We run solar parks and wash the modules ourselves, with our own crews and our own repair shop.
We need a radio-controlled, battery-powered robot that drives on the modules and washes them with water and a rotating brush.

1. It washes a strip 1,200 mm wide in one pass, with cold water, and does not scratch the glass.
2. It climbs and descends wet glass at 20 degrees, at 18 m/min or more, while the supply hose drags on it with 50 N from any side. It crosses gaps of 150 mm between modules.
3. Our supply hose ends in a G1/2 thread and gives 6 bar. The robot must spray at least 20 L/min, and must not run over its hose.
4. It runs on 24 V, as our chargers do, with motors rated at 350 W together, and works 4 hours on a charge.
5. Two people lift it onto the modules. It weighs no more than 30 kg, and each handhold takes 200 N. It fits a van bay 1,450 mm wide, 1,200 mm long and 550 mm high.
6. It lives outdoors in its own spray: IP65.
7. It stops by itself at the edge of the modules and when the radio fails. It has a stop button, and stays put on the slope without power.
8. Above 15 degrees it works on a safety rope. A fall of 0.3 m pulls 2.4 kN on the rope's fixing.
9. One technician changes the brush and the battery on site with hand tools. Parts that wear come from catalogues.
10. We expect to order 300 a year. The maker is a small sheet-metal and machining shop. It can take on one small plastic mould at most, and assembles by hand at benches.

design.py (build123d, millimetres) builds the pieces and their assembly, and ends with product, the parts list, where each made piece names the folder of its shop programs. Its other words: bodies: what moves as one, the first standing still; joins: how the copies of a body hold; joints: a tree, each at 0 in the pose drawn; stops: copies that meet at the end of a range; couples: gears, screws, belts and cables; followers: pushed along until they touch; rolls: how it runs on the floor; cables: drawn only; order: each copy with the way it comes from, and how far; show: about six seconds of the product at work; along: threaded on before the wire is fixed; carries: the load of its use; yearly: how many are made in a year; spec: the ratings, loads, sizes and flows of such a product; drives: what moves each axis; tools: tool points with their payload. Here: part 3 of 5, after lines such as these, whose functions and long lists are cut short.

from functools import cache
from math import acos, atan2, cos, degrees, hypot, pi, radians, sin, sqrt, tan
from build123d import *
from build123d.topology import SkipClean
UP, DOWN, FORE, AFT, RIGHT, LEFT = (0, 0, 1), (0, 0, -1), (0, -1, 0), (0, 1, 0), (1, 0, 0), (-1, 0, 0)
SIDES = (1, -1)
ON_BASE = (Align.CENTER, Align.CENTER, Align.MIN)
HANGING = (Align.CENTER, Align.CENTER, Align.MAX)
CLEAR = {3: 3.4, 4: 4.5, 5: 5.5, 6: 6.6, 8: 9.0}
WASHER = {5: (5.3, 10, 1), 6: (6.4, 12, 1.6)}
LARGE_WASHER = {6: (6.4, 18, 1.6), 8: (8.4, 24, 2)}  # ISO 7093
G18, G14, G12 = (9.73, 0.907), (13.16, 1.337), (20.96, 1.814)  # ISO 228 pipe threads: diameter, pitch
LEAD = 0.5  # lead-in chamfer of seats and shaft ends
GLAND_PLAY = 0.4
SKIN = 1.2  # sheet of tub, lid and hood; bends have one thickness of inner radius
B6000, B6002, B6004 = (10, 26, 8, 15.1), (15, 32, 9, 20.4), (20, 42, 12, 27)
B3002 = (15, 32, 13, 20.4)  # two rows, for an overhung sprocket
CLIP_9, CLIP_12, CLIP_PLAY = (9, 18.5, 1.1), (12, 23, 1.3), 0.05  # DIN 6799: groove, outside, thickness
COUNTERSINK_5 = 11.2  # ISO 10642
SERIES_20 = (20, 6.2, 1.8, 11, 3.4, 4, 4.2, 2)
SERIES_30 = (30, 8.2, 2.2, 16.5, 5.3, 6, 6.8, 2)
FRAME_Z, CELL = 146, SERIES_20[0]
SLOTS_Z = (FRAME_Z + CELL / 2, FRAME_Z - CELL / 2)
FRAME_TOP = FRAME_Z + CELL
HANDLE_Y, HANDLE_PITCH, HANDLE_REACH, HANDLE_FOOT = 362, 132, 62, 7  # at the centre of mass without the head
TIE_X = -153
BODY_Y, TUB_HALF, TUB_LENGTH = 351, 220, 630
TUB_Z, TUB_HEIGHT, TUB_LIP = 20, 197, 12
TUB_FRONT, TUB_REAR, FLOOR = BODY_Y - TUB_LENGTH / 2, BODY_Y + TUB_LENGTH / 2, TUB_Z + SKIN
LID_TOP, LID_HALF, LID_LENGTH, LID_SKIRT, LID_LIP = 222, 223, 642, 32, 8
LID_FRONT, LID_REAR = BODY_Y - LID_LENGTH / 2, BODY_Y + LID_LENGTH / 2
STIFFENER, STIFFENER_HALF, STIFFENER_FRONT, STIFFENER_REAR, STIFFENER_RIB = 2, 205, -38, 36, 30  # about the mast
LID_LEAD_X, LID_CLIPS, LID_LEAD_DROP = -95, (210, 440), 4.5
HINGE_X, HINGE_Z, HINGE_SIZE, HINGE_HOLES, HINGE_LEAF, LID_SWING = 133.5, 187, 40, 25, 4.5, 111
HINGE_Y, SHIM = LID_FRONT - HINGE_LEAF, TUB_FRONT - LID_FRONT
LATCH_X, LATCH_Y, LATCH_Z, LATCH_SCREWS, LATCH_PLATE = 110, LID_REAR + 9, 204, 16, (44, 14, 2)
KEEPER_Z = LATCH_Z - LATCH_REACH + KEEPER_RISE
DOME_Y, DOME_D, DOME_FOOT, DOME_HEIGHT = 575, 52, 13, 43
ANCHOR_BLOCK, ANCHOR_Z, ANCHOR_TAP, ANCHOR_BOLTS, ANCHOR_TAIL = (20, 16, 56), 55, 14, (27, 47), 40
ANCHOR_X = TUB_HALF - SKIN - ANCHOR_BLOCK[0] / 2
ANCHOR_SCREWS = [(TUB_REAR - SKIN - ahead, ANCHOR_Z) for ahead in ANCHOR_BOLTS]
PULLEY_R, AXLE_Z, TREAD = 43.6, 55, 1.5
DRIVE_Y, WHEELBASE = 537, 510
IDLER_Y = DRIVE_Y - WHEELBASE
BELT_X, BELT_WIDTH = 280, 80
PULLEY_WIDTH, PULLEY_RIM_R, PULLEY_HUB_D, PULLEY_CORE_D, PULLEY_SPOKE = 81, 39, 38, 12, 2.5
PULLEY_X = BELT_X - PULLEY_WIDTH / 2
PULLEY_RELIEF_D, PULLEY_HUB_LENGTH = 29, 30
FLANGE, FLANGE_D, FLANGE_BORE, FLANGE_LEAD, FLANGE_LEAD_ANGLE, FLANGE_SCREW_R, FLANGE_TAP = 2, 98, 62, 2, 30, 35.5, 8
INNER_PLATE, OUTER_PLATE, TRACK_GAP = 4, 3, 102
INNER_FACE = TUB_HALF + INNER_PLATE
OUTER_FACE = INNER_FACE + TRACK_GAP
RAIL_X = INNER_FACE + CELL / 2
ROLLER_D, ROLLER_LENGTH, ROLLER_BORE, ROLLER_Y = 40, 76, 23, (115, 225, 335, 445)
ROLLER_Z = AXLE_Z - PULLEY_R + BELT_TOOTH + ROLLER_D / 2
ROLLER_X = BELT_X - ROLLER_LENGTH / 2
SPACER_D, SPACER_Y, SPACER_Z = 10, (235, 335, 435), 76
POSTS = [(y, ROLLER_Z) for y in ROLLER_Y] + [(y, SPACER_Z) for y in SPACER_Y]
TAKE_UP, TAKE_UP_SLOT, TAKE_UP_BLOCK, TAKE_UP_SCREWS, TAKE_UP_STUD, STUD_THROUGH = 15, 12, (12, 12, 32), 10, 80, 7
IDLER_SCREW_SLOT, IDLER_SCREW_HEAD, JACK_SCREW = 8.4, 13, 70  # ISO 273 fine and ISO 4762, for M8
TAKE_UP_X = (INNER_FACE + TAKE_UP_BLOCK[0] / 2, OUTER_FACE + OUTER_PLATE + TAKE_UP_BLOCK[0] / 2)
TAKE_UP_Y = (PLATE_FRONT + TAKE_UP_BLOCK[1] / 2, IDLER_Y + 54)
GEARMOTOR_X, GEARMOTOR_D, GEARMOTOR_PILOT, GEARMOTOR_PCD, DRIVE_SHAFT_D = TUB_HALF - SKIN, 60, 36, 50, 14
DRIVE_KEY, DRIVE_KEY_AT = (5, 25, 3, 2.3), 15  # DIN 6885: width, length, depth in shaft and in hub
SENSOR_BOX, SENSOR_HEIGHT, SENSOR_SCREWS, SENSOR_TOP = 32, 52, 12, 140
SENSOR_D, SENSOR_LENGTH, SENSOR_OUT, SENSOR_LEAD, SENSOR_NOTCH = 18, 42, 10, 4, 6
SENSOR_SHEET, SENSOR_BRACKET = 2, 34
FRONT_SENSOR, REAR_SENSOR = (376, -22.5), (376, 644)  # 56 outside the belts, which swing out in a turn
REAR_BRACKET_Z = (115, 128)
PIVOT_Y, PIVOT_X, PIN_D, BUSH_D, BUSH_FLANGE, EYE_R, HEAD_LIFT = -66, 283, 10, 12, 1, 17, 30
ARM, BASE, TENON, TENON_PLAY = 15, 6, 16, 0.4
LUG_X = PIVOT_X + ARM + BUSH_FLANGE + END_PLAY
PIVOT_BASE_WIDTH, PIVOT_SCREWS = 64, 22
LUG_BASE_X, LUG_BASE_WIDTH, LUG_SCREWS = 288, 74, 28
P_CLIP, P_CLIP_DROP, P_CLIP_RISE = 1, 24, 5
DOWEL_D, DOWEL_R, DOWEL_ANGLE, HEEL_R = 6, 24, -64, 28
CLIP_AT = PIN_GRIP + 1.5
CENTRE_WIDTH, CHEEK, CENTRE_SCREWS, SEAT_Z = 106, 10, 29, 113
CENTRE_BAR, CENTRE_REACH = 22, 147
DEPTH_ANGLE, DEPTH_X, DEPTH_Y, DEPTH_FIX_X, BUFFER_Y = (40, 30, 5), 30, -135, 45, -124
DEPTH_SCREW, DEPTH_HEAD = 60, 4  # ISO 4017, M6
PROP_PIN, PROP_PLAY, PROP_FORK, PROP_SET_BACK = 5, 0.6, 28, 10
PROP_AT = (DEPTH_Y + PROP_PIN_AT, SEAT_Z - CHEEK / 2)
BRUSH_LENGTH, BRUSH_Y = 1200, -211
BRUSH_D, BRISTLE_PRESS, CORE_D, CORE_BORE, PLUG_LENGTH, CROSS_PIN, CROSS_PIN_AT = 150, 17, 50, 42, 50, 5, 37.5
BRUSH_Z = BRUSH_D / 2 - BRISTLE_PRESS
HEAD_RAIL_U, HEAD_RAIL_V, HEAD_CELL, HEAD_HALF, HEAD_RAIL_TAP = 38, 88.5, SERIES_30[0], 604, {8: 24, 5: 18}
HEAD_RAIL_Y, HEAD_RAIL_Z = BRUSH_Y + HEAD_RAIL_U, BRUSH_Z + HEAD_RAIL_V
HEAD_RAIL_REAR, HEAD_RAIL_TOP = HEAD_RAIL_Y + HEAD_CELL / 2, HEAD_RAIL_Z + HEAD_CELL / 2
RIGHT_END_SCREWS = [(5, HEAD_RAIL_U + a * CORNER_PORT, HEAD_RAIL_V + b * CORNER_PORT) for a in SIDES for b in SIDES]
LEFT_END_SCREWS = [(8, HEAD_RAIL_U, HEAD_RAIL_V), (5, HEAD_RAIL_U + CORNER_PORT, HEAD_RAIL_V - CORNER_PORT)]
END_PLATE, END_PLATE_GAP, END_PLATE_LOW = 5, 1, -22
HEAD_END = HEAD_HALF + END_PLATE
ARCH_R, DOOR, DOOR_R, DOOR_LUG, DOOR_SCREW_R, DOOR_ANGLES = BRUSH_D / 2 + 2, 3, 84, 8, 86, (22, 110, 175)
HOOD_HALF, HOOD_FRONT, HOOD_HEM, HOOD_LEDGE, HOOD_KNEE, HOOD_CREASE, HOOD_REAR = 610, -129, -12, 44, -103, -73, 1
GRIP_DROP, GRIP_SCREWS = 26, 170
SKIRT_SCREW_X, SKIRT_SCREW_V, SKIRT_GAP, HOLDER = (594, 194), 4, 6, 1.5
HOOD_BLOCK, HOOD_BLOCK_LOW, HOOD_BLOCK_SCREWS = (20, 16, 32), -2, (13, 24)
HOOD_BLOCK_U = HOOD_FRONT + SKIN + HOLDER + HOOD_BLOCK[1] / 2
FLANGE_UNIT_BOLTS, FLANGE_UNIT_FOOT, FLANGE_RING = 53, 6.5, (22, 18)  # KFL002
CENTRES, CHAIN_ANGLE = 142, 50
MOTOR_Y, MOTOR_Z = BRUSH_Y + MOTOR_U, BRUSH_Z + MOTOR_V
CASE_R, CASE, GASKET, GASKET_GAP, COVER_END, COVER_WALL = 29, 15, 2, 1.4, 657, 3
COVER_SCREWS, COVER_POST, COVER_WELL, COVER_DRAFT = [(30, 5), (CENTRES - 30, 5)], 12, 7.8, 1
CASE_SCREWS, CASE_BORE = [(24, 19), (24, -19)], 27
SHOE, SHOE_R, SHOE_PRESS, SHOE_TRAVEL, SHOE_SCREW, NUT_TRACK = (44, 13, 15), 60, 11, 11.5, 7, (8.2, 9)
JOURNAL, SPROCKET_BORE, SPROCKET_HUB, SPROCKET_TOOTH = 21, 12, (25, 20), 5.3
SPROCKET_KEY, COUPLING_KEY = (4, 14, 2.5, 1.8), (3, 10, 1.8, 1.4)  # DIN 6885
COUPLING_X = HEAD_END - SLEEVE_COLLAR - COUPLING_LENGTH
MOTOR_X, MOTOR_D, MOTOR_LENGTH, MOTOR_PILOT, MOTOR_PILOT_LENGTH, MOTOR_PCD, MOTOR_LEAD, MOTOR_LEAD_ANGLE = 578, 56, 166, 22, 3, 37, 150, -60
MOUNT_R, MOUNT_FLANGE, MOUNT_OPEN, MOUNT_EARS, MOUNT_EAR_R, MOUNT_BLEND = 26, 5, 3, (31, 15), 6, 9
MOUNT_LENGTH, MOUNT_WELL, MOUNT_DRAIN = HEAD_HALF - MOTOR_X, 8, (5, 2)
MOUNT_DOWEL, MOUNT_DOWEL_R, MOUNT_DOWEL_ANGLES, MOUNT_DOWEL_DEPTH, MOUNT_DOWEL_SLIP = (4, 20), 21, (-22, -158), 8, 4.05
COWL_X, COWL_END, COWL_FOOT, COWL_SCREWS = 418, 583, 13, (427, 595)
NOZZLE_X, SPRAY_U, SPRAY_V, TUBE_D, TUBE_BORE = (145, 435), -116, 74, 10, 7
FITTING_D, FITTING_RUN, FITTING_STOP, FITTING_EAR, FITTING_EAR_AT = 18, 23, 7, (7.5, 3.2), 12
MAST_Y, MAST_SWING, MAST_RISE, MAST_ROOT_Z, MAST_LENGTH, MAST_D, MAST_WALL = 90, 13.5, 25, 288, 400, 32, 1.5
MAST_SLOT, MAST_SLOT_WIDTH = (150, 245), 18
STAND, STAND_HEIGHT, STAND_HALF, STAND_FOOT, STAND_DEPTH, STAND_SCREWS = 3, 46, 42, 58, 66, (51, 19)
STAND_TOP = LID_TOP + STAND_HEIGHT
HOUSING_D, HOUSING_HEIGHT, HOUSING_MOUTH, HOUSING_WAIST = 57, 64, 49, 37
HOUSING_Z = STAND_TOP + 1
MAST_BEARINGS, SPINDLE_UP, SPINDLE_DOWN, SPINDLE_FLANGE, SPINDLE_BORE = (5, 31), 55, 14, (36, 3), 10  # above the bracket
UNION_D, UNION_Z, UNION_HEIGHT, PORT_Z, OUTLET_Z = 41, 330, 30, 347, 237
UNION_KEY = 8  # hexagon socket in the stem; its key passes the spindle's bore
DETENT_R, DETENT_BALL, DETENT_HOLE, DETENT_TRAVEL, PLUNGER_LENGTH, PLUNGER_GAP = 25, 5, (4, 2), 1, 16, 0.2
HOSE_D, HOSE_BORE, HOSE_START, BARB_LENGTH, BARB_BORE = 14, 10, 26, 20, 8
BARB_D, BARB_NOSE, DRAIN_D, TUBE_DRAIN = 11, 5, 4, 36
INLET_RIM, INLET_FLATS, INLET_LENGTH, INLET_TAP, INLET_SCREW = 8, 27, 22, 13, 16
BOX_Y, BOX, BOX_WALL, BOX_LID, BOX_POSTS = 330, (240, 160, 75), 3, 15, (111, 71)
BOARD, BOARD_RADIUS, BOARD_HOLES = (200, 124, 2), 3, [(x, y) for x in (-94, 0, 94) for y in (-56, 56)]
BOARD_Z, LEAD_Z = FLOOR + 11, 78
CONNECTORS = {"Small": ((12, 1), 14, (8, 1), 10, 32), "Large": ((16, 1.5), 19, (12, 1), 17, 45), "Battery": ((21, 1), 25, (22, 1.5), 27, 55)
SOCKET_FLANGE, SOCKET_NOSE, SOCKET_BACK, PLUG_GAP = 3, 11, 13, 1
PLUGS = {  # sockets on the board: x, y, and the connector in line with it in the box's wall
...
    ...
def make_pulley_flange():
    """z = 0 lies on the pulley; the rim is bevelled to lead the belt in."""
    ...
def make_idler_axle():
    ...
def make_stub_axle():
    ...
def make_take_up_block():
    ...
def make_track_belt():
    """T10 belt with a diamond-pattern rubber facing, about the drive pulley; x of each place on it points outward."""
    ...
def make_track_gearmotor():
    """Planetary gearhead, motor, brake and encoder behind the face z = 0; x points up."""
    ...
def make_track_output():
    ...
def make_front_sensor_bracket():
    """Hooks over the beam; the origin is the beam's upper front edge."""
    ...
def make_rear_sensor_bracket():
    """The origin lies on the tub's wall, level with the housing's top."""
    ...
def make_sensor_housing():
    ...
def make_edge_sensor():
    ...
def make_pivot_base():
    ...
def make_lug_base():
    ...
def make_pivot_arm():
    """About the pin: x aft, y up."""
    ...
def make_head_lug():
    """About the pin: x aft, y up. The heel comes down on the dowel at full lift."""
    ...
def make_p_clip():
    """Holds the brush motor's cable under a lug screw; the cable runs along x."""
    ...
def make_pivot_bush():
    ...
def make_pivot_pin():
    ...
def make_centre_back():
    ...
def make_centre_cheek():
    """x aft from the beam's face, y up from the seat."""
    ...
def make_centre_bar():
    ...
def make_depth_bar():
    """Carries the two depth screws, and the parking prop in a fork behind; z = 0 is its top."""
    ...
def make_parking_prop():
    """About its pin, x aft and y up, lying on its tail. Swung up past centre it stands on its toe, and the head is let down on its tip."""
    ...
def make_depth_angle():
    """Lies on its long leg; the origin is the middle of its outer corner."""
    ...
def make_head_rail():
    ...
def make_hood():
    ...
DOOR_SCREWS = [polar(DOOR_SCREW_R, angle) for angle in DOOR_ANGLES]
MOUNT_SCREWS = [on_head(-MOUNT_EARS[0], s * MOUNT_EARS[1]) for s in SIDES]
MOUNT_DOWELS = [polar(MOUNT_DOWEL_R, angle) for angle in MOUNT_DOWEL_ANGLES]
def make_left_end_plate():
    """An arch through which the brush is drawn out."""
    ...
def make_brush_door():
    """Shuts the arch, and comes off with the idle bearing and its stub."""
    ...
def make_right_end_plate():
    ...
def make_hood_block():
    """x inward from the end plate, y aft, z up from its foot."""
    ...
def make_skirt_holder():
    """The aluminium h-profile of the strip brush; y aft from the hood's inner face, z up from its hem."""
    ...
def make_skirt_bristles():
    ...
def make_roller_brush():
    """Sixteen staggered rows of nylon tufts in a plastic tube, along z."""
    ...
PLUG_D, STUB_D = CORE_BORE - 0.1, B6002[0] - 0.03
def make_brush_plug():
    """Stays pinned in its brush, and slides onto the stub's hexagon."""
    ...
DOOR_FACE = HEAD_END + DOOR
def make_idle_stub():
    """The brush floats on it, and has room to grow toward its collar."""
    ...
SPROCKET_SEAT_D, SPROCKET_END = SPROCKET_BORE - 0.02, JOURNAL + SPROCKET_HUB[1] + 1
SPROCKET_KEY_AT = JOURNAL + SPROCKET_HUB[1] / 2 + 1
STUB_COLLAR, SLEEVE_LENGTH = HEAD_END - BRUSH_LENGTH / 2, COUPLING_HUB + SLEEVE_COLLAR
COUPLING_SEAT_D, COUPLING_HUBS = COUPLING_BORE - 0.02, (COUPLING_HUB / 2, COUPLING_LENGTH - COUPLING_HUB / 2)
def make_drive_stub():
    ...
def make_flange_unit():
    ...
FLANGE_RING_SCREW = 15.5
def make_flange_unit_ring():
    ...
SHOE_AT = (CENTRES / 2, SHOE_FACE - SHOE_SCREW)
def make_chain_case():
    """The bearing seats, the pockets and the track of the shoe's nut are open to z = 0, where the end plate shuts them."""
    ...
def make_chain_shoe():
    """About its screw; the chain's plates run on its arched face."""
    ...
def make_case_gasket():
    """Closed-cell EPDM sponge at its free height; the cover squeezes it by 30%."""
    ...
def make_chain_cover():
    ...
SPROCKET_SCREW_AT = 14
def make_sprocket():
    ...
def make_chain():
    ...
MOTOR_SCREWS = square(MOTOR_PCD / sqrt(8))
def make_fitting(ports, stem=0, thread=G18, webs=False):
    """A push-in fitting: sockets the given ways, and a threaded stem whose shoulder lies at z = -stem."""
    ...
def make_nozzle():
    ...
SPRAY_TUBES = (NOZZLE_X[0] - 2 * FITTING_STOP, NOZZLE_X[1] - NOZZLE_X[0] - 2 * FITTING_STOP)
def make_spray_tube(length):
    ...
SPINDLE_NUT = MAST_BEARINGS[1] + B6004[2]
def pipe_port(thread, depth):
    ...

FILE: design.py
def make_mast_tube():
    """Along x from the swivel's axis, with z toward the hose slot."""
    with BuildPart() as tube:
        with BuildSketch(Plane.YZ):
            Circle(MAST_D / 2)
            Circle(MAST_D / 2 - MAST_WALL, mode=Mode.SUBTRACT)
        extrude(amount=MAST_LENGTH)
        Cylinder(HOUSING_D / 2, 4 * MAST_D, rotation=(0, MAST_RISE, 0), mode=Mode.SUBTRACT)
        with BuildSketch():
            with Locations((sum(MAST_SLOT) / 2, 0)):
                SlotOverall(MAST_SLOT[1] - MAST_SLOT[0], MAST_SLOT_WIDTH)
        extrude(amount=MAST_D, mode=Mode.SUBTRACT)
        pierce(Plane.XY, [(MAST_LENGTH - INLET_SCREW, 0, CLEAR[4]), (TUBE_DRAIN, 0, DRAIN_D)], MAST_D)
    return tube.part


INLET_D, INLET_SCREW_TAP = MAST_D - 2 * MAST_WALL - 0.3, 6


def barb():
    """A spigot for the 10 mm hose along +z."""
    root, nose = HOSE_BORE / 2, BARB_LENGTH - BARB_NOSE
    return turned((0, 0), (root, 0), (root, nose), (BARB_D / 2, nose), (root - LEAD / 2, BARB_LENGTH), (0, BARB_LENGTH))


def make_inlet_plug():
    """Takes the supply hose in G1/2, and is held by its flats while that is done up; z = 0 lies on the tube's end."""
    with BuildPart() as plug:
        rod(MAST_D, 0, INLET_RIM)
        rod(INLET_D, -INLET_LENGTH, 0)
        with Locations(at((0, 0, -INLET_LENGTH), DOWN)):
            add(barb())
        chamfer(rims(plug, MAST_D, INLET_RIM) + rims(plug, INLET_D, -INLET_LENGTH), LEAD)
        spanner_flats(INLET_FLATS, 0, INLET_RIM)
        Hole((BARB_BORE - 1) / 2)
        with Locations((0, 0, INLET_RIM)):
            pipe_port(G12, INLET_TAP)
        with Locations(at((INLET_D / 2, 0, -INLET_SCREW), RIGHT)):
            tapped(4, INLET_SCREW_TAP)
    return plug.part


UNION_FOOT, UNION_FLAT = STAND_TOP + SPINDLE_UP - UNION_Z, UNION_D / 2 - 2


def make_union_stem():
    """Tightened by a long hexagon key from below, through the spindle, before the outlet elbow goes in."""
    foot = UNION_FOOT
    with BuildPart() as stem:
        rod(G14[0], foot - 9, foot)
        hexagon(19, foot, -0.1)
        rod(14, foot, 9)
        Hole(BARB_BORE / 2)
        hexagon(UNION_KEY, foot - 9, foot + 3, Mode.SUBTRACT)
    return stem.part


def make_union_head():
    port = PORT_Z - UNION_Z
    with BuildPart() as head:
        rod(UNION_D, 0, UNION_HEIGHT)
        chamfer(rims(head, UNION_D, 0, UNION_HEIGHT), 1)
        rod(14.04, 0, 9.1, Mode.SUBTRACT)
        rod(11, 0, port + 6, Mode.SUBTRACT)
        with Locations(at((0, 0, port), RIGHT)):
            rod(BARB_BORE, 0, UNION_D, Mode.SUBTRACT)
            rod(G14[0], UNION_FLAT - 10, UNION_D, Mode.SUBTRACT)
            rod(21, UNION_FLAT, UNION_D, Mode.SUBTRACT)
    return head.part


def make_hose_tail():
    shoulder = HOSE_START - UNION_FLAT
    with BuildPart() as tail:
        rod(G14[0], -8, 0)
        hexagon(17, 0, shoulder)
        with Locations((0, 0, shoulder)):
            add(barb())
        Hole((BARB_BORE - 1) / 2)
    return tail.part


def make_mast_hose():
    """From the union along x, up beside the tube and in through its slot; the origin is the root of the tube's axis."""
    sweep_in, bend = 110, 80
    slope, across = Vector(polar(1, MAST_RISE)), Vector(polar(1, MAST_RISE + 90))
    with BuildPart() as hose:
        with BuildLine() as path:
            first = Line((HOSE_START, PORT_Z - MAST_ROOT_Z), (HOSE_START + BARB_LENGTH + 2, PORT_Z - MAST_ROOT_Z))
            rise = JernArc(first @ 1, first % 1, bend, MAST_RISE)
            height = (rise @ 1).dot(across)
            beside = Line(rise @ 1, slope * (MAST_SLOT[0] + 8) + across * height)
            dip = degrees(acos(1 - height / (2 * sweep_in)))
            down = JernArc(beside @ 1, slope, sweep_in, -dip)
            level = JernArc(down @ 1, down % 1, sweep_in, dip)
            Line(level @ 1, slope * (MAST_LENGTH - INLET_LENGTH))
        with BuildSketch(Plane.YZ.offset(HOSE_START)):
            with Locations((0, PORT_Z - MAST_ROOT_Z)):
                Circle(HOSE_D / 2)
                Circle(HOSE_BORE / 2, mode=Mode.SUBTRACT)
        sweep(path=Plane.XZ * path.wire())
    return hose.part


# ---------------------------------------------------------------- electrics

def box_shell(height):
    with BuildPart() as shell:
        with BuildSketch():
            RectangleRounded(*BOX[:2], 8)
        extrude(amount=height)
        with BuildSketch(Plane.XY.offset(BOX_WALL)):
            RectangleRounded(BOX[0] - 2 * BOX_WALL, BOX[1] - 2 * BOX_WALL, 5)
            with Locations(*BOX_SCREWS):
                Circle(7, mode=Mode.SUBTRACT)
        extrude(amount=height, mode=Mode.SUBTRACT)
    return shell.part


def make_control_box():
    with BuildPart() as box:
        add(box_shell(BOX[2]))
        with Locations(*BOX_SCREWS):
            rod(4, 0, 12, Mode.SUBTRACT)
            rod(4, BOX[2] - 14, BOX[2], Mode.SUBTRACT)
        with Locations(*BOARD_HOLES):
            rod(7, BOX_WALL, BOARD_Z - FLOOR)
            rod(3, BOX_WALL, BOARD_Z - FLOOR, Mode.SUBTRACT)
        for way in SIDES:
            pierce(Plane.XZ.offset(BOX[1] / 2 if way < 0 else BOX_WALL - BOX[1] / 2), [(x, LEAD_Z - FLOOR, CONNECTORS[size][0][0] + GLAND_PLAY) for x, y, size in PLUGS.values() if y * way > 0], BOX_WALL)
    return box.part


def make_control_box_lid():
    with BuildPart() as lid:
        add(box_shell(BOX_LID))
        with Locations(*BOX_SCREWS):
            Hole(CLEAR[4] / 2)
    return lid.part


def make_control_board():
    with BuildPart() as board:
        with BuildSketch():
            RectangleRounded(*BOARD[:2], BOARD_RADIUS)
            with Locations(*BOARD_HOLES):
                Circle(3.2 / 2, mode=Mode.SUBTRACT)
        extrude(amount=BOARD[2])
    return board.part


def make_radio():
    with BuildPart() as radio:
        Box(*RADIO, align=ON_BASE)
        fillet(radio.edges().filter_by(Axis.Z), 3)
    return radio.part

def make_antenna():
    d, high = ANTENNA_PUCK
    with BuildPart() as antenna:
        rod(d, 0, high)
        fillet(antenna.edges().sort_by(Axis.Z)[-1], 6)
        rod(PANEL["antenna"][2], -ANTENNA_STUD, 0)
    return antenna.part


def make_breather():
    """Air passes its side ports and the membrane under its cap."""
    with BuildPart() as vent:
        rod(PANEL["breather"][2], -10, 0)
        hexagon(17, 0, 6)
        rod(6, -10, 4.5, Mode.SUBTRACT)
        with Locations(at((0, 0, 3), AFT)):
            Hole(1)
    return vent.part


def make_battery():
    with BuildPart() as pack:
        Box(*BATTERY, align=ON_BASE)
        fillet(pack.edges().filter_by(Axis.Z), 8)
        chamfer(pack.faces().sort_by(Axis.Z)[-1].edges() + pack.faces().sort_by(Axis.Z)[0].edges(), 2)
        for size, x in PACK_SOCKETS.items():
            with Locations(at((x, -BATTERY[1] / 2, PACK_SOCKET_Z), FORE)):
                add(socket_nose(size))
    return pack.part


def make_battery_tray():
    """The ends of its rear wall are folded in, and hold the pack sideways; the posts stand on its two tongues."""
    x, y = [size / 2 + TRAY_PLAY + SKIN / 2 for size in BATTERY[:2]]
    low, relief = SKIN / 2, 2.5 * SKIN
    with BuildPart() as part:
        extrude(Plane.YZ * folded(SKIN, (-y, TRAY_WALL), (-y, low), (y, low), (y, TRAY_WALL)), amount=x - 1.5 * SKIN, both=True)
        extrude(Plane.XY.offset(relief) * folded(SKIN, (-x, y - TRAY_STOP), (-x, y), (x, y), (x, y - TRAY_STOP)), amount=TRAY_WALL - relief, dir=UP)
        with BuildSketch():
            RectangleRounded(2 * TRAY_HALF, CLAMP_EAR, 3)
        extrude(amount=SKIN)
        pierce(Plane.XY.offset(SKIN), [(s * POST_X, 0, CLEAR[5]) for s in SIDES] + [(k * (TRAY_WINDOW + 8), 0, TRAY_WINDOW) for k in (-1.5, -0.5, 0.5, 1.5)], SKIN)
    return part.part


@cache
def make_battery_post():
    """Both threads are blind, so that the thumb screw on top opens no way through the floor."""
    with BuildPart() as post:
        hexagon(POST_FLATS, 0, POST_LENGTH)
        tap_both_ends(POST_LENGTH)
    return post.part


def make_battery_clamp():
    """A channel across the posts. Its slots are open aft, so that it slides from under the eased thumb screws, which stay in."""
    half, side = CLAMP / 2, (CLAMP_WIDTH - CLAMP) / 2
    with BuildPart() as clamp:
        extrude(Plane.YZ * folded(CLAMP, (-side, CLAMP_RIB), (-side, half), (side, half), (side, CLAMP_RIB)), amount=CLAMP_RIB_HALF, both=True)
        with BuildSketch():
            RectangleRounded(2 * TRAY_HALF, CLAMP_EAR, 3)
            with Locations(*[(s * POST_X, CLAMP_EAR / 2) for s in SIDES]):
                SlotCenterToCenter(CLAMP_EAR, CLEAR[5], rotation=90, mode=Mode.SUBTRACT)
        extrude(amount=CLAMP)
    return clamp.part


def make_battery_pad():
    with BuildPart() as pad:
        Box(BATTERY[0] - 40, CLAMP_WIDTH, PAD, align=HANGING)
    return pad.part


def make_thumb_screw():
    """DIN 464, M5."""
    return turned((0, -THUMB_SCREW), (1.9, -THUMB_SCREW), (2.5, 0.6 - THUMB_SCREW), (2.5, 0), (5, 0), (5, 7.5), (THUMB_HEAD / 2, 7.5), (THUMB_HEAD / 2, 11.5), (0, 11.5))


def make_stop_button():
    return turned((0, -42), (10.5, -42), (10.5, -12), (11, -12), (11, 0), (15, 0), (15, 5), (9, 5), (9, 13), (20, 13), (20, 19), (14, 24), (0, 26))


def make_main_switch():
    with BuildPart() as switch:
        block((-11, 11), (-17, 17), (-28, 0))
        rod(12, 0, 11)
        add(turned((0, 11), (2, 11), (3, 27), (2, 29), (0, 29)))
    return switch.part


def make_charge_socket():
    return turned((0, -20), (6, -20), (6, -12), (8, -12), (8, 0), (11, 0), (11, 3), (9.5, 3), (9.5, 13), (0, 13))


def make_cable_connector():
    half = CONNECTOR_LENGTH / 2
    return turned((0, -half), (4.5, -half), (7, 14 - half), (7, -8), (9, -8), (9, 6), (7, 6), (7, half - 14), (4.5, half), (0, half))


# ---------------------------------------------------------------- where each copy stands; right-hand copies come first

def flat(x, thick, y, z):
    """A plate along the robot on each side, its inner face at x."""
    return [at((x, y, z), RIGHT), at((-x - thick, y, z), RIGHT)]


def paired(x, spots, way=1, x_dir=None):
    """Places at (y, z) on both sides, pointing outward, or inward."""
    return [at((s * x, y, z), (s * way, 0, 0), x_dir) for s in SIDES for y, z in spots]


def raised(places, *heights):
    return [place * Pos(0, 0, z) for place in places for z in heights]


def behind(places, depth):
    """The far side of a wall, looking away from it."""
    return [place * at((0, 0, -depth), DOWN) for place in places]


DRIVE, IDLER, BRUSH, MOTOR, PIVOT = [(DRIVE_Y, AXLE_Z)], [(IDLER_Y, AXLE_Z)], (BRUSH_Y, BRUSH_Z), (MOTOR_Y, MOTOR_Z), [(PIVOT_Y, FRAME_Z)]
DRIVE_PULLEYS = paired(PULLEY_X, DRIVE, x_dir=UP)
IDLER_PULLEYS = paired(PULLEY_X, IDLER, x_dir=UP)
GEARMOTORS = paired(GEARMOTOR_X, DRIVE, x_dir=UP)
ROLLERS = paired(ROLLER_X, [(y, ROLLER_Z) for y in ROLLER_Y])
FLANGES = [side for place in DRIVE_PULLEYS + IDLER_PULLEYS for side in behind([place], 0) + raised([place], PULLEY_WIDTH)]
SHAFT_ENDS = raised(DRIVE_PULLEYS, PULLEY_HUB_LENGTH)
TAKE_UPS = [Pos(s * x, y, AXLE_Z) for s in SIDES for x, y in zip(TAKE_UP_X, TAKE_UP_Y)]
ANCHORS = [at((s * ANCHOR_X, TUB_REAR - SKIN, ANCHOR_Z), AFT) for s in SIDES]
HANDLE_FEET = paired(INNER_FACE + CELL, [(HANDLE_Y + s * HANDLE_PITCH / 2, SLOTS_Z[0]) for s in SIDES])
BRACKET_SEATS = [at((x, 0, z), FORE) for x in [s * PIVOT_X + k * PIVOT_SCREWS for s in SIDES for k in SIDES] + [s * CENTRE_SCREWS for s in SIDES] for z in SLOTS_Z]
SENSOR_SEATS = [place for s in SIDES for place in (at((s * FRONT_SENSOR[0], 0, SLOTS_Z[0]), FORE), at((s * FRONT_SENSOR[0], CELL / 2, FRAME_TOP)))]
SENSORS = [at((s * x, y, SENSOR_TOP), UP, (-s, 0, 0)) for x, y in (FRONT_SENSOR, REAR_SENSOR) for s in SIDES]
REAR_BRACKET_SEATS = paired(TUB_HALF, [(REAR_SENSOR[1], z) for z in REAR_BRACKET_Z])
LOWER_HINGE_SEATS = [at((x, TUB_FRONT, HINGE_Z - HINGE_HOLES / 2), FORE) for x in HINGE_SCREW_X]
UPPER_HINGE_SEATS = [at((x, LID_FRONT, HINGE_Z + HINGE_HOLES / 2), FORE) for x in HINGE_SCREW_X]
LATCH_SEATS = [at((x, LID_REAR, LATCH_Z), AFT) for x in LATCH_SCREW_X]
KEEPER_SEATS = [at((x, TUB_REAR, KEEPER_Z), AFT) for x in LATCH_SCREW_X]
BATTERY_POSTS = [at((s * POST_X, BATTERY_Y, FLOOR + SKIN), UP, AFT) for s in SIDES]
PANEL_SEATS = {name: [at((x, TUB_REAR, z), AFT)] for name, (x, z, _) in PANEL.items()}
BOX_SOCKETS = {size: [at((x, BOX_Y + y / abs(y) * BOX[1] / 2, LEAD_Z), AFT if y > 0 else FORE) for x, y, kind in PLUGS.values() if kind == size] for size in CONNECTORS}
PACK_FRONTS = {size: [at((x, BATTERY_Y - BATTERY[1] / 2, FLOOR + SKIN + PACK_SOCKET_Z), FORE)] for size, x in PACK_SOCKETS.items()}
TUB_GLANDS = {size: [at((x, TUB_FRONT, LEAD_Z), FORE) for x, d in FRONT_GLANDS if d == size] for size in (SMALL_GLAND, LARGE_GLAND)}
TUB_GLANDS[SMALL_GLAND] += paired(TUB_HALF, [REAR_GLAND])
PINS = paired(LUG_X + ARM / 2, PIVOT, x_dir=(0, -0.6, -0.8))
LUG_SEATS = [at((s * LUG_BASE_X + k * LUG_SCREWS, HEAD_RAIL_REAR, HEAD_RAIL_Z), AFT) for s in SIDES for k in SIDES]
GRIP_SEATS, DEPTH_SEATS = ([at((s * x, HEAD_RAIL_REAR, HEAD_RAIL_Z), AFT) for s in SIDES] for x in (GRIP_SCREWS, DEPTH_FIX_X))
COWL_SEATS = [at((x, HEAD_RAIL_Y, HEAD_RAIL_TOP)) for x in COWL_SCREWS]
SKIRT_SEATS = [at((s * x, BRUSH_Y + HOOD_FRONT, BRUSH_Z + SKIRT_SCREW_V), FORE) for x in SKIRT_SCREW_X for s in SIDES]
LEFT_RAIL_END = [at((-HEAD_END, BRUSH_Y + u, BRUSH_Z + v), LEFT) for _, u, v in LEFT_END_SCREWS]
DOOR_SEATS = [at((-HEAD_END, BRUSH_Y + u, BRUSH_Z + v), LEFT) for u, v in DOOR_SCREWS]
BRUSH_ENDS = paired(BRUSH_LENGTH / 2, [BRUSH])
UNIT_BOLTS = [at((-HEAD_END, BRUSH_Y + s * FLANGE_UNIT_BOLTS / 2, BRUSH_Z), RIGHT) for s in SIDES]
CASE_AT = at((HEAD_END, *BRUSH), RIGHT) * Rot(0, 0, CHAIN_ANGLE)
SHOE_SEAT = [CASE_AT * Pos(*SHOE_AT, CASE)]
JOURNALS = [at((HEAD_END, *axis), RIGHT) for axis in (BRUSH, MOTOR)]
COUPLING = [at((COUPLING_X, *MOTOR), RIGHT)]
SPROCKETS = raised(JOURNALS, JOURNAL)
MOTOR_AT = at((MOTOR_X, *MOTOR), RIGHT)
SPRAY_Y, SPRAY_Z, SPRAY_STEM = BRUSH_Y + SPRAY_U, BRUSH_Z + SPRAY_V, SPRAY_V - HOOD_LEDGE
FEED_TEE = Pos(0, SPRAY_Y, SPRAY_Z) * Rot(-20, 0, 0)
MAST = Pos(0, MAST_Y, 0) * Rot(0, 0, 90 + MAST_SWING)
MAST_TUBE = MAST * Pos(0, 0, MAST_ROOT_Z) * Rot(0, -MAST_RISE, 0)
MAST_FEET = [Pos(x, MAST_Y + y, LID_TOP + STAND) for x, y in MAST_SCREWS]
STIFFENER_SEATS = [Pos(x, MAST_Y + y, LID_TOP) for x, y in STIFFENER_SCREWS]
DETENT = [Pos(0, MAST_Y + DETENT_R, HOUSING_Z)]
SPINDLE = [Pos(0, MAST_Y, STAND_TOP)]

PLACES = {
    "Tub": [Pos(0, BODY_Y, TUB_Z)],
    "Tub nut": behind(LOWER_HINGE_SEATS, SKIN),
    "Small tub nut": behind(REAR_BRACKET_SEATS + KEEPER_SEATS, SKIN),
    "Side rail": [at((s * RAIL_X, CELL, FRAME_Z), FORE) for s in SIDES],
    "Rail nut": paired(INNER_FACE, RAIL_SCREWS, -1),
    "Rail screw": paired(GEARMOTOR_X, RAIL_SCREWS, -1),
    "Handle": paired(INNER_FACE + CELL, [(HANDLE_Y, SLOTS_Z[0])]),
    "Handle nut": HANDLE_FEET,
    "Handle screw": raised(HANDLE_FEET, HANDLE_FOOT),
    "Anchor block": ANCHORS,
    "Anchor screw": paired(INNER_FACE, ANCHOR_SCREWS),
    "Anchor eye": raised(ANCHORS, SKIN),
    "Cross beam": [Pos(0, CELL / 2, FRAME_Z)],
    "Beam screw": [at((s * RAIL_X, BEAM_SEAT, z), FORE) for s in SIDES for z in SLOTS_Z],
    "Beam nut": BRACKET_SEATS + SENSOR_SEATS,
    "Bracket washer": raised(BRACKET_SEATS, BASE) + raised(SENSOR_SEATS, SENSOR_SHEET),
    "Bracket screw": raised(BRACKET_SEATS, BASE + WASHER[5][2]),
    "Cable tie": [Pos(TIE_X, CELL / 2, FRAME_Z)],
    "Connector tie": [Pos(CONNECTOR_AT[0] - CONNECTOR_TIE, CELL / 2, FRAME_Z)],
    "Cable connector": [Pos(CONNECTOR_AT) * Rot(0, 0, CONNECTOR_YAW) * at((0, 0, 0), RIGHT)],

    "Inner plate": flat(TUB_HALF, INNER_PLATE, *DRIVE[0]),
    "Outer plate": flat(OUTER_FACE, OUTER_PLATE, *DRIVE[0]),
    "Plate spacer": paired(INNER_FACE, [(y, SPACER_Z) for y in SPACER_Y]),
    "Inner post screw": paired(GEARMOTOR_X, POSTS, -1),
    "Outer post screw": paired(OUTER_FACE + OUTER_PLATE, POSTS),
    "Roller": ROLLERS,
    "Roller axle": raised(ROLLERS, INNER_FACE - ROLLER_X),
    "Roller bearing": raised(ROLLERS, 0, ROLLER_LENGTH - B6000[2]),
    "Roller clip": raised(ROLLERS, -CLIP_9[2], ROLLER_LENGTH),
    "Track gearmotor": GEARMOTORS,
    "Gearmotor screw": paired(INNER_FACE, GEARMOTOR_SCREWS),
    "Drive key": raised(DRIVE_PULLEYS, DRIVE_KEY_AT),
    "Drive pulley": DRIVE_PULLEYS,
    "End washer": SHAFT_ENDS,
    "End screw": raised(SHAFT_ENDS, LARGE_WASHER[6][2]),
    "Stub axle": raised(DRIVE_PULLEYS, PULLEY_WIDTH - B6002[2]),
    "Stub washer": paired(OUTER_FACE + OUTER_PLATE, DRIVE),
    "Stub screw": paired(OUTER_FACE + OUTER_PLATE + LARGE_WASHER[8][2], DRIVE),
    "Idler pulley": IDLER_PULLEYS,
    "Idler axle": paired(INNER_FACE, IDLER),
    "Idler bearing": raised(IDLER_PULLEYS, 0, PULLEY_WIDTH - B6002[2]),
    "Idler clip": raised(IDLER_PULLEYS, -CLIP_12[2], PULLEY_WIDTH),
    "Idler washer": paired(OUTER_FACE + OUTER_PLATE, IDLER),
    "Idler screw": paired(OUTER_FACE + OUTER_PLATE + LARGE_WASHER[8][2], IDLER),
    "Pulley flange": FLANGES,
    "Flange screw": [place * Pos(x, y, FLANGE) for place in FLANGES for x, y in FLANGE_SCREWS],
    "Take-up block": TAKE_UPS,
    "Block screw": paired(TUB_HALF, BLOCK_SCREWS[0], -1) + paired(OUTER_FACE, BLOCK_SCREWS[1], -1),
    "Take-up screw": [at((s * TAKE_UP_X[0], IDLER_Y + STUD_THROUGH - TAKE_UP_STUD, AXLE_Z), FORE, UP) for s in SIDES],
    "Jack screw": [at((s * TAKE_UP_X[1], IDLER_Y + IDLER_SCREW_HEAD / 2 + JACK_SCREW, AXLE_Z), AFT, UP) for s in SIDES],
    "Take-up nut": [place * at((0, -TAKE_UP_BLOCK[1] / 2, 0), FORE, UP) for place in TAKE_UPS],
    "Take-up lock nut": [place * at((0, way * (TAKE_UP_BLOCK[1] / 2 + out), 0), (0, way, 0), UP) for place, (way, out) in zip(TAKE_UPS, 2 * [(-1, 4.7), (1, 0)])],
    "Track belt": [at((s * BELT_X, *DRIVE[0]), RIGHT) for s in SIDES],

    "Front sensor bracket": [Pos(s * FRONT_SENSOR[0], 0, FRAME_TOP) for s in SIDES],
    "Front sensor screw": raised(SENSOR_SEATS, SENSOR_SHEET + WASHER[5][2]),
    "Rear sensor bracket": [at((s * TUB_HALF, REAR_SENSOR[1], SENSOR_TOP), UP, (s, 0, 0)) for s in SIDES],
    "Rear sensor screw": raised(REAR_BRACKET_SEATS, SENSOR_SHEET),
    "Sensor housing": SENSORS,
    "Housing screw": [place * Pos(x, y, SENSOR_SHEET) for place in SENSORS for x, y in square(SENSOR_SCREWS)],
    "Edge sensor": raised(SENSORS, -SENSOR_HEIGHT - SENSOR_OUT),
    "Sensor nut": behind(SENSORS, SENSOR_HEIGHT),

    "Pivot base": [at((s * PIVOT_X, 0, FRAME_Z), FORE) for s in SIDES],
    "Pivot arm": [at((s * PIVOT_X, *PIVOT[0]), RIGHT) for s in SIDES],
    "Pivot bush": paired(PIVOT_X + ARM / 2, PIVOT),
    "Stop dowel": paired(PIVOT_X - ARM / 2, [tuple(Vector(PIVOT[0]) + polar(DOWEL_R, DOWEL_ANGLE))[:2]]),
    "Pivot pin": PINS,
    "Spring clip": raised(PINS, -CLIP_AT),
    "Centre back": [at((0, 0, FRAME_Z), FORE)],
    "Centre cheek": [at((s * (CENTRE_WIDTH - CHEEK) / 2, 0, SEAT_Z), RIGHT) for s in SIDES],
    "Centre bar": [Pos(0, -CENTRE_BAR / 2, SEAT_Z)],
    "Depth bar": [Pos(0, DEPTH_Y, SEAT_Z)],
    "Depth screw": [Pos(s * DEPTH_X, DEPTH_Y, HEAD_RAIL_TOP - DEPTH_ANGLE[2] - DEPTH_HEAD) for s in SIDES],
    "Depth nut": [Pos(s * DEPTH_X, DEPTH_Y, SEAT_Z) for s in SIDES],
    "Parking prop": [at((0, *PROP_AT), RIGHT)],
    "Prop pin": [at((-PROP_FORK / 2, *PROP_AT), RIGHT)],

    "Head rail": [Pos(0, HEAD_RAIL_Y, HEAD_RAIL_Z)],
    "Head nut": LUG_SEATS + GRIP_SEATS + DEPTH_SEATS + COWL_SEATS,
    "Lug base": [at((s * LUG_BASE_X, HEAD_RAIL_REAR, HEAD_RAIL_Z), AFT, (s, 0, 0)) for s in SIDES],
    "Head lug": [at((s * LUG_X, *PIVOT[0]), RIGHT) for s in SIDES],
    "P-clip": raised(LUG_SEATS[:2], BASE),
    "Lug screw": raised(LUG_SEATS[:2], BASE + P_CLIP) + raised(LUG_SEATS[2:], BASE),
    "Depth angle": [at((0, HEAD_RAIL_REAR + SKIN, HEAD_RAIL_TOP), DOWN, LEFT)],
    "Angle screw": raised(DEPTH_SEATS, SKIN + DEPTH_ANGLE[2]),
    "Lid buffer": [at((0, BUFFER_Y, HEAD_RAIL_TOP), DOWN)],
    "Right end plate": [at((HEAD_HALF, *BRUSH), RIGHT)],
    "Left end plate": [at((-HEAD_END, *BRUSH), RIGHT)],
    "Rail end screw": [at((HEAD_END, BRUSH_Y + u, BRUSH_Z + v), RIGHT) for _, u, v in RIGHT_END_SCREWS],
    "Rail core screw": LEFT_RAIL_END[:1],
    "Rail corner screw": LEFT_RAIL_END[1:],
    "Hood block": [at((s * (HEAD_HALF - HOOD_BLOCK[0] / 2), BRUSH_Y + HOOD_BLOCK_U, BRUSH_Z + HOOD_BLOCK_LOW), UP, (-s, 0, 0)) for s in SIDES],
    "Hood block screw": paired(HEAD_END, [(BRUSH_Y + HOOD_BLOCK_U, BRUSH_Z + v) for v in HOOD_BLOCK_SCREWS]),
    "Hood": [Pos(0, *BRUSH)],
    "Grip washer": raised(GRIP_SEATS, SKIN),
    "Grip screw": raised(GRIP_SEATS, SKIN + WASHER[6][2]),
    "Skirt holder": [Pos(0, BRUSH_Y + HOOD_FRONT + SKIN, BRUSH_Z + HOOD_HEM)],
    "Skirt screw": SKIRT_SEATS,
    "Skirt nut": behind(SKIRT_SEATS[2:], SKIN + HOLDER),
    "Feed tee": [FEED_TEE],
    "Nozzle tee": [Pos(s * NOZZLE_X[0], SPRAY_Y, SPRAY_Z) for s in SIDES],
    "Nozzle elbow": [at((s * NOZZLE_X[1], SPRAY_Y, SPRAY_Z), UP, (-s, 0, 0)) for s in SIDES],
    "Inner spray tube": paired(FITTING_STOP, [(SPRAY_Y, SPRAY_Z)]),
    "Outer spray tube": paired(NOZZLE_X[0] + FITTING_STOP, [(SPRAY_Y, SPRAY_Z)]),
    "Nozzle": [Pos(s * x, SPRAY_Y, BRUSH_Z + HOOD_LEDGE - SKIN) for x in NOZZLE_X for s in SIDES],

    "Roller brush": [at((0, *BRUSH), RIGHT)],
    "Brush plug": BRUSH_ENDS,
    "Drive stub": BRUSH_ENDS[:1],
    "Idle stub": BRUSH_ENDS[1:],
    "Cross pin": [place * at((-CORE_D / 2, 0, -CROSS_PIN_AT), RIGHT) for place in BRUSH_ENDS],
    "Brush door": [at((-DOOR_FACE, *BRUSH), RIGHT)],
    "Door nut": behind(DOOR_SEATS, END_PLATE),
    "Door screw": raised(DOOR_SEATS, DOOR),
    "Flange unit": [at((-DOOR_FACE, *BRUSH), LEFT)],
    "Flange unit ring": [at((-DOOR_FACE - 1, *BRUSH), LEFT, UP)],
    "Ring screw": [Pos(-DOOR_FACE - FLANGE_RING_SCREW, BRUSH_Y, BRUSH_Z + STUB_D / 2 + 4)],
    "Unit bolt": UNIT_BOLTS,
    "Unit nut": behind(UNIT_BOLTS, DOOR + FLANGE_UNIT_FOOT),
    "Chain case": [CASE_AT],
    "Case screw": [CASE_AT * at((x, y, -END_PLATE), DOWN) for x, y in CASE_SCREWS],
    "Case bearing": JOURNALS,
    "Shaft clip": raised(JOURNALS, B3002[2]),
    "Sprocket key": raised(JOURNALS, SPROCKET_KEY_AT),
    "Sprocket": SPROCKETS,
    "Sprocket screw": [place * at((-SPROCKET_SEAT_D / 2 - 6, 0, SPROCKET_SCREW_AT), LEFT) for place in SPROCKETS],
    "Chain": raised([CASE_AT], JOURNAL + SPROCKET_TOOTH / 2),
    "Chain shoe": SHOE_SEAT,
    "Shoe washer": raised(SHOE_SEAT, SHOE[2]),
    "Shoe screw": raised(SHOE_SEAT, SHOE[2] + WASHER[5][2]),
    "Shoe nut": [CASE_AT * at((*SHOE_AT, NUT_TRACK[1]), DOWN, AFT)],
    "Case gasket": raised([CASE_AT], CASE),
    "Chain cover": raised([CASE_AT], CASE + GASKET_GAP),
    "Cover screw": [CASE_AT * Pos(x, y, CASE + COVER_WALL) for x, y in COVER_SCREWS],
    "Sleeve shaft": raised(JOURNALS[1:], -SLEEVE_LENGTH),
    "Coupling": COUPLING,
    "Coupling key": raised(COUPLING, *COUPLING_HUBS),
    "Sleeve screw": [COUPLING[0] * at((0, COUPLING_SEAT_D / 2 + 5, z), AFT) for z in COUPLING_HUBS],
    "Motor mount": [MOTOR_AT],
    "Mount dowel": [MOTOR_AT * Pos(u, v, MOUNT_LENGTH - MOUNT_DOWEL_DEPTH) for u, v in MOUNT_DOWELS],
    "Mount screw": [MOTOR_AT * at((u, v, 0), DOWN) for u, v in MOUNT_SCREWS],
    "Brush gearmotor": [MOTOR_AT],
    "Brush output": [MOTOR_AT],
    "Brush motor screw": [MOTOR_AT * Pos(u, v, MOUNT_FLANGE) for u, v in MOTOR_SCREWS],
    "Motor cowl": [Pos(MOTOR_X, *MOTOR)],
    "Cowl screw": raised(COWL_SEATS, SKIN),

    "Lid": [Pos(0, BODY_Y, LID_TOP)],
    "Lid nut": behind(UPPER_HINGE_SEATS, SKIN),
    "Small lid nut": behind(LATCH_SEATS, SKIN),
    "Lid gasket": [Pos(0, BODY_Y, LID_TOP - SKIN)],
    "Lid stiffener": [Pos(0, MAST_Y, LID_TOP - SKIN)],
    "Cable clip": [Pos(LID_LEAD_X, y, LID_TOP - SKIN) for y in LID_CLIPS],
    "Hinge leaf": [Pos(s * HINGE_X, HINGE_Y, HINGE_Z) for s in SIDES],
    "Hinge shim": [at((s * HINGE_X, TUB_FRONT, HINGE_Z - HINGE_HOLES / 2), FORE) for s in SIDES],
    "Lower hinge screw": raised(LOWER_HINGE_SEATS, SHIM + HINGE_LEAF),
    "Upper hinge screw": raised(UPPER_HINGE_SEATS, HINGE_LEAF),
    "Latch": [Pos(s * LATCH_X, LATCH_Y, LATCH_Z) for s in SIDES],
    "Latch screw": raised(LATCH_SEATS, LATCH_PLATE[2]),
    "Keeper screw": raised(KEEPER_SEATS, LATCH_PLATE[2]),
    "Beacon base": [Pos(0, DOME_Y, LID_TOP)],
    "Beacon dome": [Pos(0, DOME_Y, LID_TOP + DOME_FOOT)],
    "Beacon nut": [at((0, DOME_Y, LID_TOP - SKIN), DOWN)],
    "Mast bracket": [Pos(0, MAST_Y, LID_TOP)],
    "Mast washer": MAST_FEET + STIFFENER_SEATS,
    "Mast screw": raised(MAST_FEET + STIFFENER_SEATS, WASHER[5][2]),
    "Mast nut": behind(MAST_FEET, STAND + SKIN + STIFFENER) + behind(STIFFENER_SEATS, SKIN + STIFFENER),
    "Mast spindle": SPINDLE,
    "Spindle nut": behind(SPINDLE, STAND) + raised(SPINDLE, SPINDLE_NUT),
    "Detent plunger": DETENT,
    "Detent nut": behind(DETENT, HOUSING_Z - STAND_TOP + STAND),
    "Mast bearing": raised(SPINDLE, *MAST_BEARINGS),
    "Bearing spacer": raised(SPINDLE, MAST_BEARINGS[0] + B6004[2]),
    "Outlet elbow": [at((0, MAST_Y, OUTLET_Z), DOWN, FORE)],
    "Mast housing": raised([MAST], HOUSING_Z),
    "Mast tube": [MAST_TUBE],
    "Union": raised([MAST], UNION_Z),
    "Hose tail": [MAST * at((UNION_FLAT, 0, PORT_Z), RIGHT)],
    "Mast hose": raised([MAST], MAST_ROOT_Z),
    "Hose clamp": [MAST * at((HOSE_START + 6, 0, PORT_Z), RIGHT), MAST_TUBE * at((MAST_LENGTH - INLET_LENGTH - 13, 0, 0), RIGHT)],
    "Inlet plug": [MAST_TUBE * at((MAST_LENGTH, 0, 0), RIGHT, DOWN)],
    "Inlet screw": [MAST_TUBE * at((MAST_LENGTH - INLET_SCREW, 0, -MAST_D / 2), DOWN)],

    "Control box": [Pos(0, BOX_Y, FLOOR)],

    "Box screw": [at((x, BOX_Y + y, TUB_Z), DOWN) for x, y in BOX_SCREWS],
    "Control box lid": [at((0, BOX_Y, FLOOR + BOX[2] + BOX_LID), DOWN)],
    "Box lid screw": [Pos(x, BOX_Y + y, FLOOR + BOX[2] + BOX_LID) for x, y in BOX_SCREWS],
    "Control board": [Pos(0, BOX_Y, BOARD_Z)],
    "Board screw": [Pos(x, BOX_Y + y, BOARD_Z + BOARD[2]) for x, y in BOARD_HOLES],
    **{f"{size} socket": places for size, places in BOX_SOCKETS.items()},
    **{f"{size} socket nut": behind(places, BOX_WALL) for size, places in BOX_SOCKETS.items()},
    **{f"{size} plug": raised(places + PACK_FRONTS.get(size, []), SOCKET_FLANGE + PLUG_GAP) for size, places in BOX_SOCKETS.items()},
    "Radio": [at((TUB_HALF - SKIN, *RADIO_AT), LEFT)],
    "Antenna": PANEL_SEATS["antenna"],
    "Antenna nut": behind(PANEL_SEATS["antenna"], SKIN),
    "Breather": PANEL_SEATS["breather"],
    "Breather nut": behind(PANEL_SEATS["breather"], SKIN),
    "Small gland": TUB_GLANDS[SMALL_GLAND],
    "Small gland nut": behind(TUB_GLANDS[SMALL_GLAND], SKIN),
    "Large gland": TUB_GLANDS[LARGE_GLAND],
    "Large gland nut": behind(TUB_GLANDS[LARGE_GLAND], SKIN),
    "Stop button": PANEL_SEATS["stop"],
    "Stop button nut": behind(PANEL_SEATS["stop"], SKIN),
    "Main switch": raised(PANEL_SEATS["switch"], -SKIN),
    "Main switch nut": PANEL_SEATS["switch"],
    "Charge socket": PANEL_SEATS["charge"],
    "Charge socket nut": behind(PANEL_SEATS["charge"], SKIN),
    "Battery tray": [Pos(0, BATTERY_Y, FLOOR)],
    "Battery": [Pos(0, BATTERY_Y, FLOOR + SKIN)],
    "Battery pad": [Pos(0, BATTERY_Y, FLOOR + SKIN + BATTERY[2] + PAD_GAP)],
    "Battery post": BATTERY_POSTS,
    "Post seal": behind(BATTERY_POSTS, 2 * SKIN),
    "Tray screw": behind(BATTERY_POSTS, 2 * SKIN + SEAL_WASHER[2]),
    "Battery screw": raised(BATTERY_POSTS, POST_LENGTH + CLAMP),
}
# Pieces that stand where another does
PLACES.update({name: PLACES[other] for name, other in {
    "Roller bearing ring": "Roller bearing", "Idler bearing ring": "Idler bearing", "Drive bearing": "Stub axle", "Drive bearing ring": "Stub axle",
    "Case bearing ring": "Case bearing", "Mast bearing ring": "Mast bearing", "Track output": "Track gearmotor", "Skirt bristles": "Skirt holder",
    "Lid hinge leaf": "Hinge leaf", "Latch lever": "Latch", "Latch keeper": "Latch", "Detent ball": "Detent plunger", "Union stem": "Union", "Battery clamp": "Battery pad"}.items()})


def copies(name, shape):
    return [place * shape for place in PLACES[name]]


if __name__ == "__main__":
    assembly = Compound(children=[
        *copies("Tub", make_tub()),  # Tub
        *copies("Tub nut", make_clinch_nut(5)),  # Tub nut
        *copies("Small tub nut", make_clinch_nut(4)),  # Small tub nut
        *copies("Side rail", make_side_rail()),  # Side rail
        *copies("Rail nut", make_slot_nut(5, SERIES_20)),  # Rail nut
        *copies("Rail screw", make_button_screw(5, 10)),  # Rail screw
        *copies("Handle", make_handle()),  # Handle
        *copies("Handle nut", make_slot_nut(5, SERIES_20)),  # Handle nut
        *copies("Handle screw", make_cap_screw(5, 12)),  # Handle screw
        *copies("Anchor block", make_anchor_block()),  # Anchor block
        *copies("Anchor screw", make_button_screw(6, 20)),  # Anchor screw
        *copies("Anchor eye", make_eye_bolt()),  # Anchor eye
        *copies("Cross beam", make_cross_beam()),  # Cross beam
        *copies("Beam screw", make_cap_screw(5, 30)),  # Beam screw
        *copies("Beam nut", make_slot_nut(5, SERIES_20)),  # Beam nut
        *copies("Bracket washer", make_ring(*WASHER[5])),  # Bracket washer
        *copies("Bracket screw", make_cap_screw(5, 12)),  # Bracket screw
        *copies("Cable tie", make_cable_tie()),  # Cable tie
        *copies("Connector tie", make_cable_tie(16, 7.5)),  # Connector tie
        *copies("Cable connector", make_cable_connector()),  # Cable connector
        *copies("Inner plate", make_inner_plate()),  # Inner plate
        *copies("Outer plate", make_outer_plate()),  # Outer plate
        *copies("Plate spacer", make_plate_spacer()),  # Plate spacer
        *copies("Inner post screw", make_button_screw(5, 16)),  # Inner post screw
        *copies("Outer post screw", make_cap_screw(5, 12)),  # Outer post screw
        *copies("Roller", make_roller()),  # Roller
        *copies("Roller axle", make_roller_axle()),  # Roller axle
        *copies("Roller bearing", make_outer_ring(B6000)),  # Roller bearing
        *copies("Roller bearing ring", make_inner_ring(B6000)),  # Roller bearing ring
        *copies("Roller clip", make_e_clip(CLIP_9)),  # Roller clip
        *copies("Track gearmotor", make_track_gearmotor()),  # Track gearmotor
        *copies("Track output", make_track_output()),  # Track output
        *copies("Gearmotor screw", make_button_screw(5, 16)),  # Gearmotor screw
        *copies("Drive key", make_key(DRIVE_KEY, DRIVE_SHAFT_D)),  # Drive key
        *copies("Drive pulley", make_drive_pulley()),  # Drive pulley
        *copies("End washer", make_ring(*LARGE_WASHER[6])),  # End washer
        *copies("End screw", make_cap_screw(6, 16)),  # End screw
        *copies("Drive bearing", make_outer_ring(B6002)),  # Drive bearing
        *copies("Drive bearing ring", make_inner_ring(B6002)),  # Drive bearing ring
        *copies("Stub axle", make_stub_axle()),  # Stub axle
        *copies("Stub washer", make_ring(*LARGE_WASHER[8])),  # Stub washer
        *copies("Stub screw", make_cap_screw(8, 16)),  # Stub screw
        *copies("Idler pulley", make_idler_pulley()),  # Idler pulley
        *copies("Idler axle", make_idler_axle()),  # Idler axle
        *copies("Idler bearing", make_outer_ring(B6002)),  # Idler bearing
        *copies("Idler bearing ring", make_inner_ring(B6002)),  # Idler bearing ring
        *copies("Idler clip", make_e_clip(CLIP_12)),  # Idler clip
        *copies("Idler washer", make_ring(*LARGE_WASHER[8])),  # Idler washer
        *copies("Idler screw", make_cap_screw(8, 16)),  # Idler screw
        *copies("Pulley flange", make_pulley_flange()),  # Pulley flange
        *copies("Flange screw", make_button_screw(3, 8)),  # Flange screw
        *copies("Take-up block", make_take_up_block()),  # Take-up block
        *copies("Block screw", make_button_screw(4, 12)),  # Block screw
        *copies("Take-up screw", make_stud(5, TAKE_UP_STUD)),  # Take-up screw
        *copies("Jack screw", make_hex_bolt(5, JACK_SCREW)),  # Jack screw
        *copies("Take-up nut", make_nut(5, 8, 4.7)),  # Take-up nut
        *copies("Take-up lock nut", make_nut(5, 8, 4.7)),  # Take-up lock nut
        *copies("Track belt", make_track_belt()),  # Track belt
        *copies("Front sensor bracket", make_front_sensor_bracket()),  # Front sensor bracket
        *copies("Front sensor screw", make_button_screw(5, 8)),  # Front sensor screw
        *copies("Rear sensor bracket", make_rear_sensor_bracket()),  # Rear sensor bracket
        *copies("Rear sensor screw", make_button_screw(4, 6)),  # Rear sensor screw
        *copies("Sensor housing", make_sensor_housing()),  # Sensor housing
        *copies("Housing screw", make_button_screw(3, 10)),  # Housing screw
        *copies("Edge sensor", make_edge_sensor()),  # Edge sensor
        *copies("Sensor nut", make_nut(SENSOR_D, 24, 4)),  # Sensor nut
        *copies("Pivot base", make_pivot_base()),  # Pivot base
        *copies("Pivot arm", make_pivot_arm()),  # Pivot arm
        *copies("Pivot bush", make_pivot_bush()),  # Pivot bush
        *copies("Stop dowel", make_spring_pin(DOWEL_D, 24)),  # Stop dowel
        *copies("Pivot pin", make_pivot_pin()),  # Pivot pin
        *copies("Spring clip", make_spring_clip()),  # Spring clip
        *copies("Centre back", make_centre_back()),  # Centre back
        *copies("Centre cheek", make_centre_cheek()),  # Centre cheek
        *copies("Centre bar", make_centre_bar()),  # Centre bar
        *copies("Depth bar", make_depth_bar()),  # Depth bar
        *copies("Depth screw", make_hex_bolt(6, DEPTH_SCREW)),  # Depth screw
        *copies("Depth nut", make_nut(6, 10, 5.2)),  # Depth nut
        *copies("Parking prop", make_parking_prop()),  # Parking prop
        *copies("Prop pin", make_spring_pin(PROP_PIN, PROP_FORK)),  # Prop pin
        *copies("Head rail", make_head_rail()),  # Head rail
        *copies("Head nut", make_slot_nut(6, SERIES_30)),  # Head nut
        *copies("Lug base", make_lug_base()),  # Lug base
        *copies("Head lug", make_head_lug()),  # Head lug
        *copies("Lug screw", make_cap_screw(6, 14)),  # Lug screw
        *copies("P-clip", make_p_clip()),  # P-clip
        *copies("Depth angle", make_depth_angle()),  # Depth angle
        *copies("Angle screw", make_cap_screw(6, 14)),  # Angle screw
        *copies("Lid buffer", make_lid_buffer()),  # Lid buffer
        *copies("Right end plate", make_right_end_plate()),  # Right end plate
        *copies("Left end plate", make_left_end_plate()),  # Left end plate
        *copies("Rail end screw", make_countersunk_screw(5, 20, COUNTERSINK_5)),  # Rail end screw
        *copies("Rail core screw", make_cap_screw(8, 25)),  # Rail core screw
        *copies("Rail corner screw", make_cap_screw(5, 20)),  # Rail corner screw
        *copies("Hood block", make_hood_block()),  # Hood block
        *copies("Hood block screw", make_button_screw(4, 12)),  # Hood block screw
        *copies("Hood", make_hood()),  # Hood
        *copies("Grip washer", make_ring(*WASHER[6])),  # Grip washer
        *copies("Grip screw", make_button_screw(6, 10)),  # Grip screw
        *copies("Skirt holder", make_skirt_holder()),  # Skirt holder
        *copies("Skirt bristles", make_skirt_bristles()),  # Skirt bristles
        *copies("Skirt screw", make_button_screw(4, 10)),  # Skirt screw
        *copies("Skirt nut", make_nut(4, 7, 3.2, 1.8)),  # Skirt nut
        *copies("Feed tee", make_fitting((RIGHT, LEFT, UP), webs=True)),  # Feed tee
        *copies("Nozzle tee", make_fitting((RIGHT, LEFT), SPRAY_STEM, webs=True)),  # Nozzle tee
        *copies("Nozzle elbow", make_fitting((RIGHT,), SPRAY_STEM)),  # Nozzle elbow
        *copies("Inner spray tube", make_spray_tube(SPRAY_TUBES[0])),  # Inner spray tube
        *copies("Outer spray tube", make_spray_tube(SPRAY_TUBES[1])),  # Outer spray tube
        *copies("Nozzle", make_nozzle()),  # Nozzle
        *copies("Roller brush", make_roller_brush()),  # Roller brush
        *copies("Brush plug", make_brush_plug()),  # Brush plug
        *copies("Drive stub", make_drive_stub()),  # Drive stub
        *copies("Idle stub", make_idle_stub()),  # Idle stub
        *copies("Cross pin", make_spring_pin(CROSS_PIN, CORE_D)),  # Cross pin
        *copies("Brush door", make_brush_door()),  # Brush door
        *copies("Door nut", make_clinch_nut(5)),  # Door nut
        *copies("Door screw", make_cap_screw(5, 12)),  # Door screw
        *copies("Flange unit", make_flange_unit()),  # Flange unit
        *copies("Flange unit ring", make_flange_unit_ring()),  # Flange unit ring
        *copies("Ring screw", make_set_screw(4, 4)),  # Ring screw
        *copies("Unit bolt", make_button_screw(6, 20)),  # Unit bolt
        *copies("Unit nut", make_nut(6, 10, 5.2, 1.8)),  # Unit nut
        *copies("Chain case", make_chain_case()),  # Chain case
        *copies("Case screw", make_button_screw(5, 16)),  # Case screw
        *copies("Case bearing", make_outer_ring(B3002)),  # Case bearing
        *copies("Case bearing ring", make_inner_ring(B3002)),  # Case bearing ring
        *copies("Shaft clip", make_e_clip(CLIP_12)),  # Shaft clip
        *copies("Sprocket key", make_key(SPROCKET_KEY, SPROCKET_BORE)),  # Sprocket key
        *copies("Sprocket", make_sprocket()),  # Sprocket
        *copies("Sprocket screw", make_set_screw(5, 6)),  # Sprocket screw
        *copies("Chain", make_chain()),  # Chain
        *copies("Chain shoe", make_chain_shoe()),  # Chain shoe
        *copies("Shoe washer", make_ring(*WASHER[5])),  # Shoe washer
        *copies("Shoe screw", make_cap_screw(5, 30)),  # Shoe screw
        *copies("Shoe nut", make_nut(5, 8, 4.7)),  # Shoe nut
        *copies("Case gasket", make_case_gasket()),  # Case gasket
        *copies("Chain cover", make_chain_cover()),  # Chain cover
        *copies("Cover screw", make_cap_screw(4, 14)),  # Cover screw
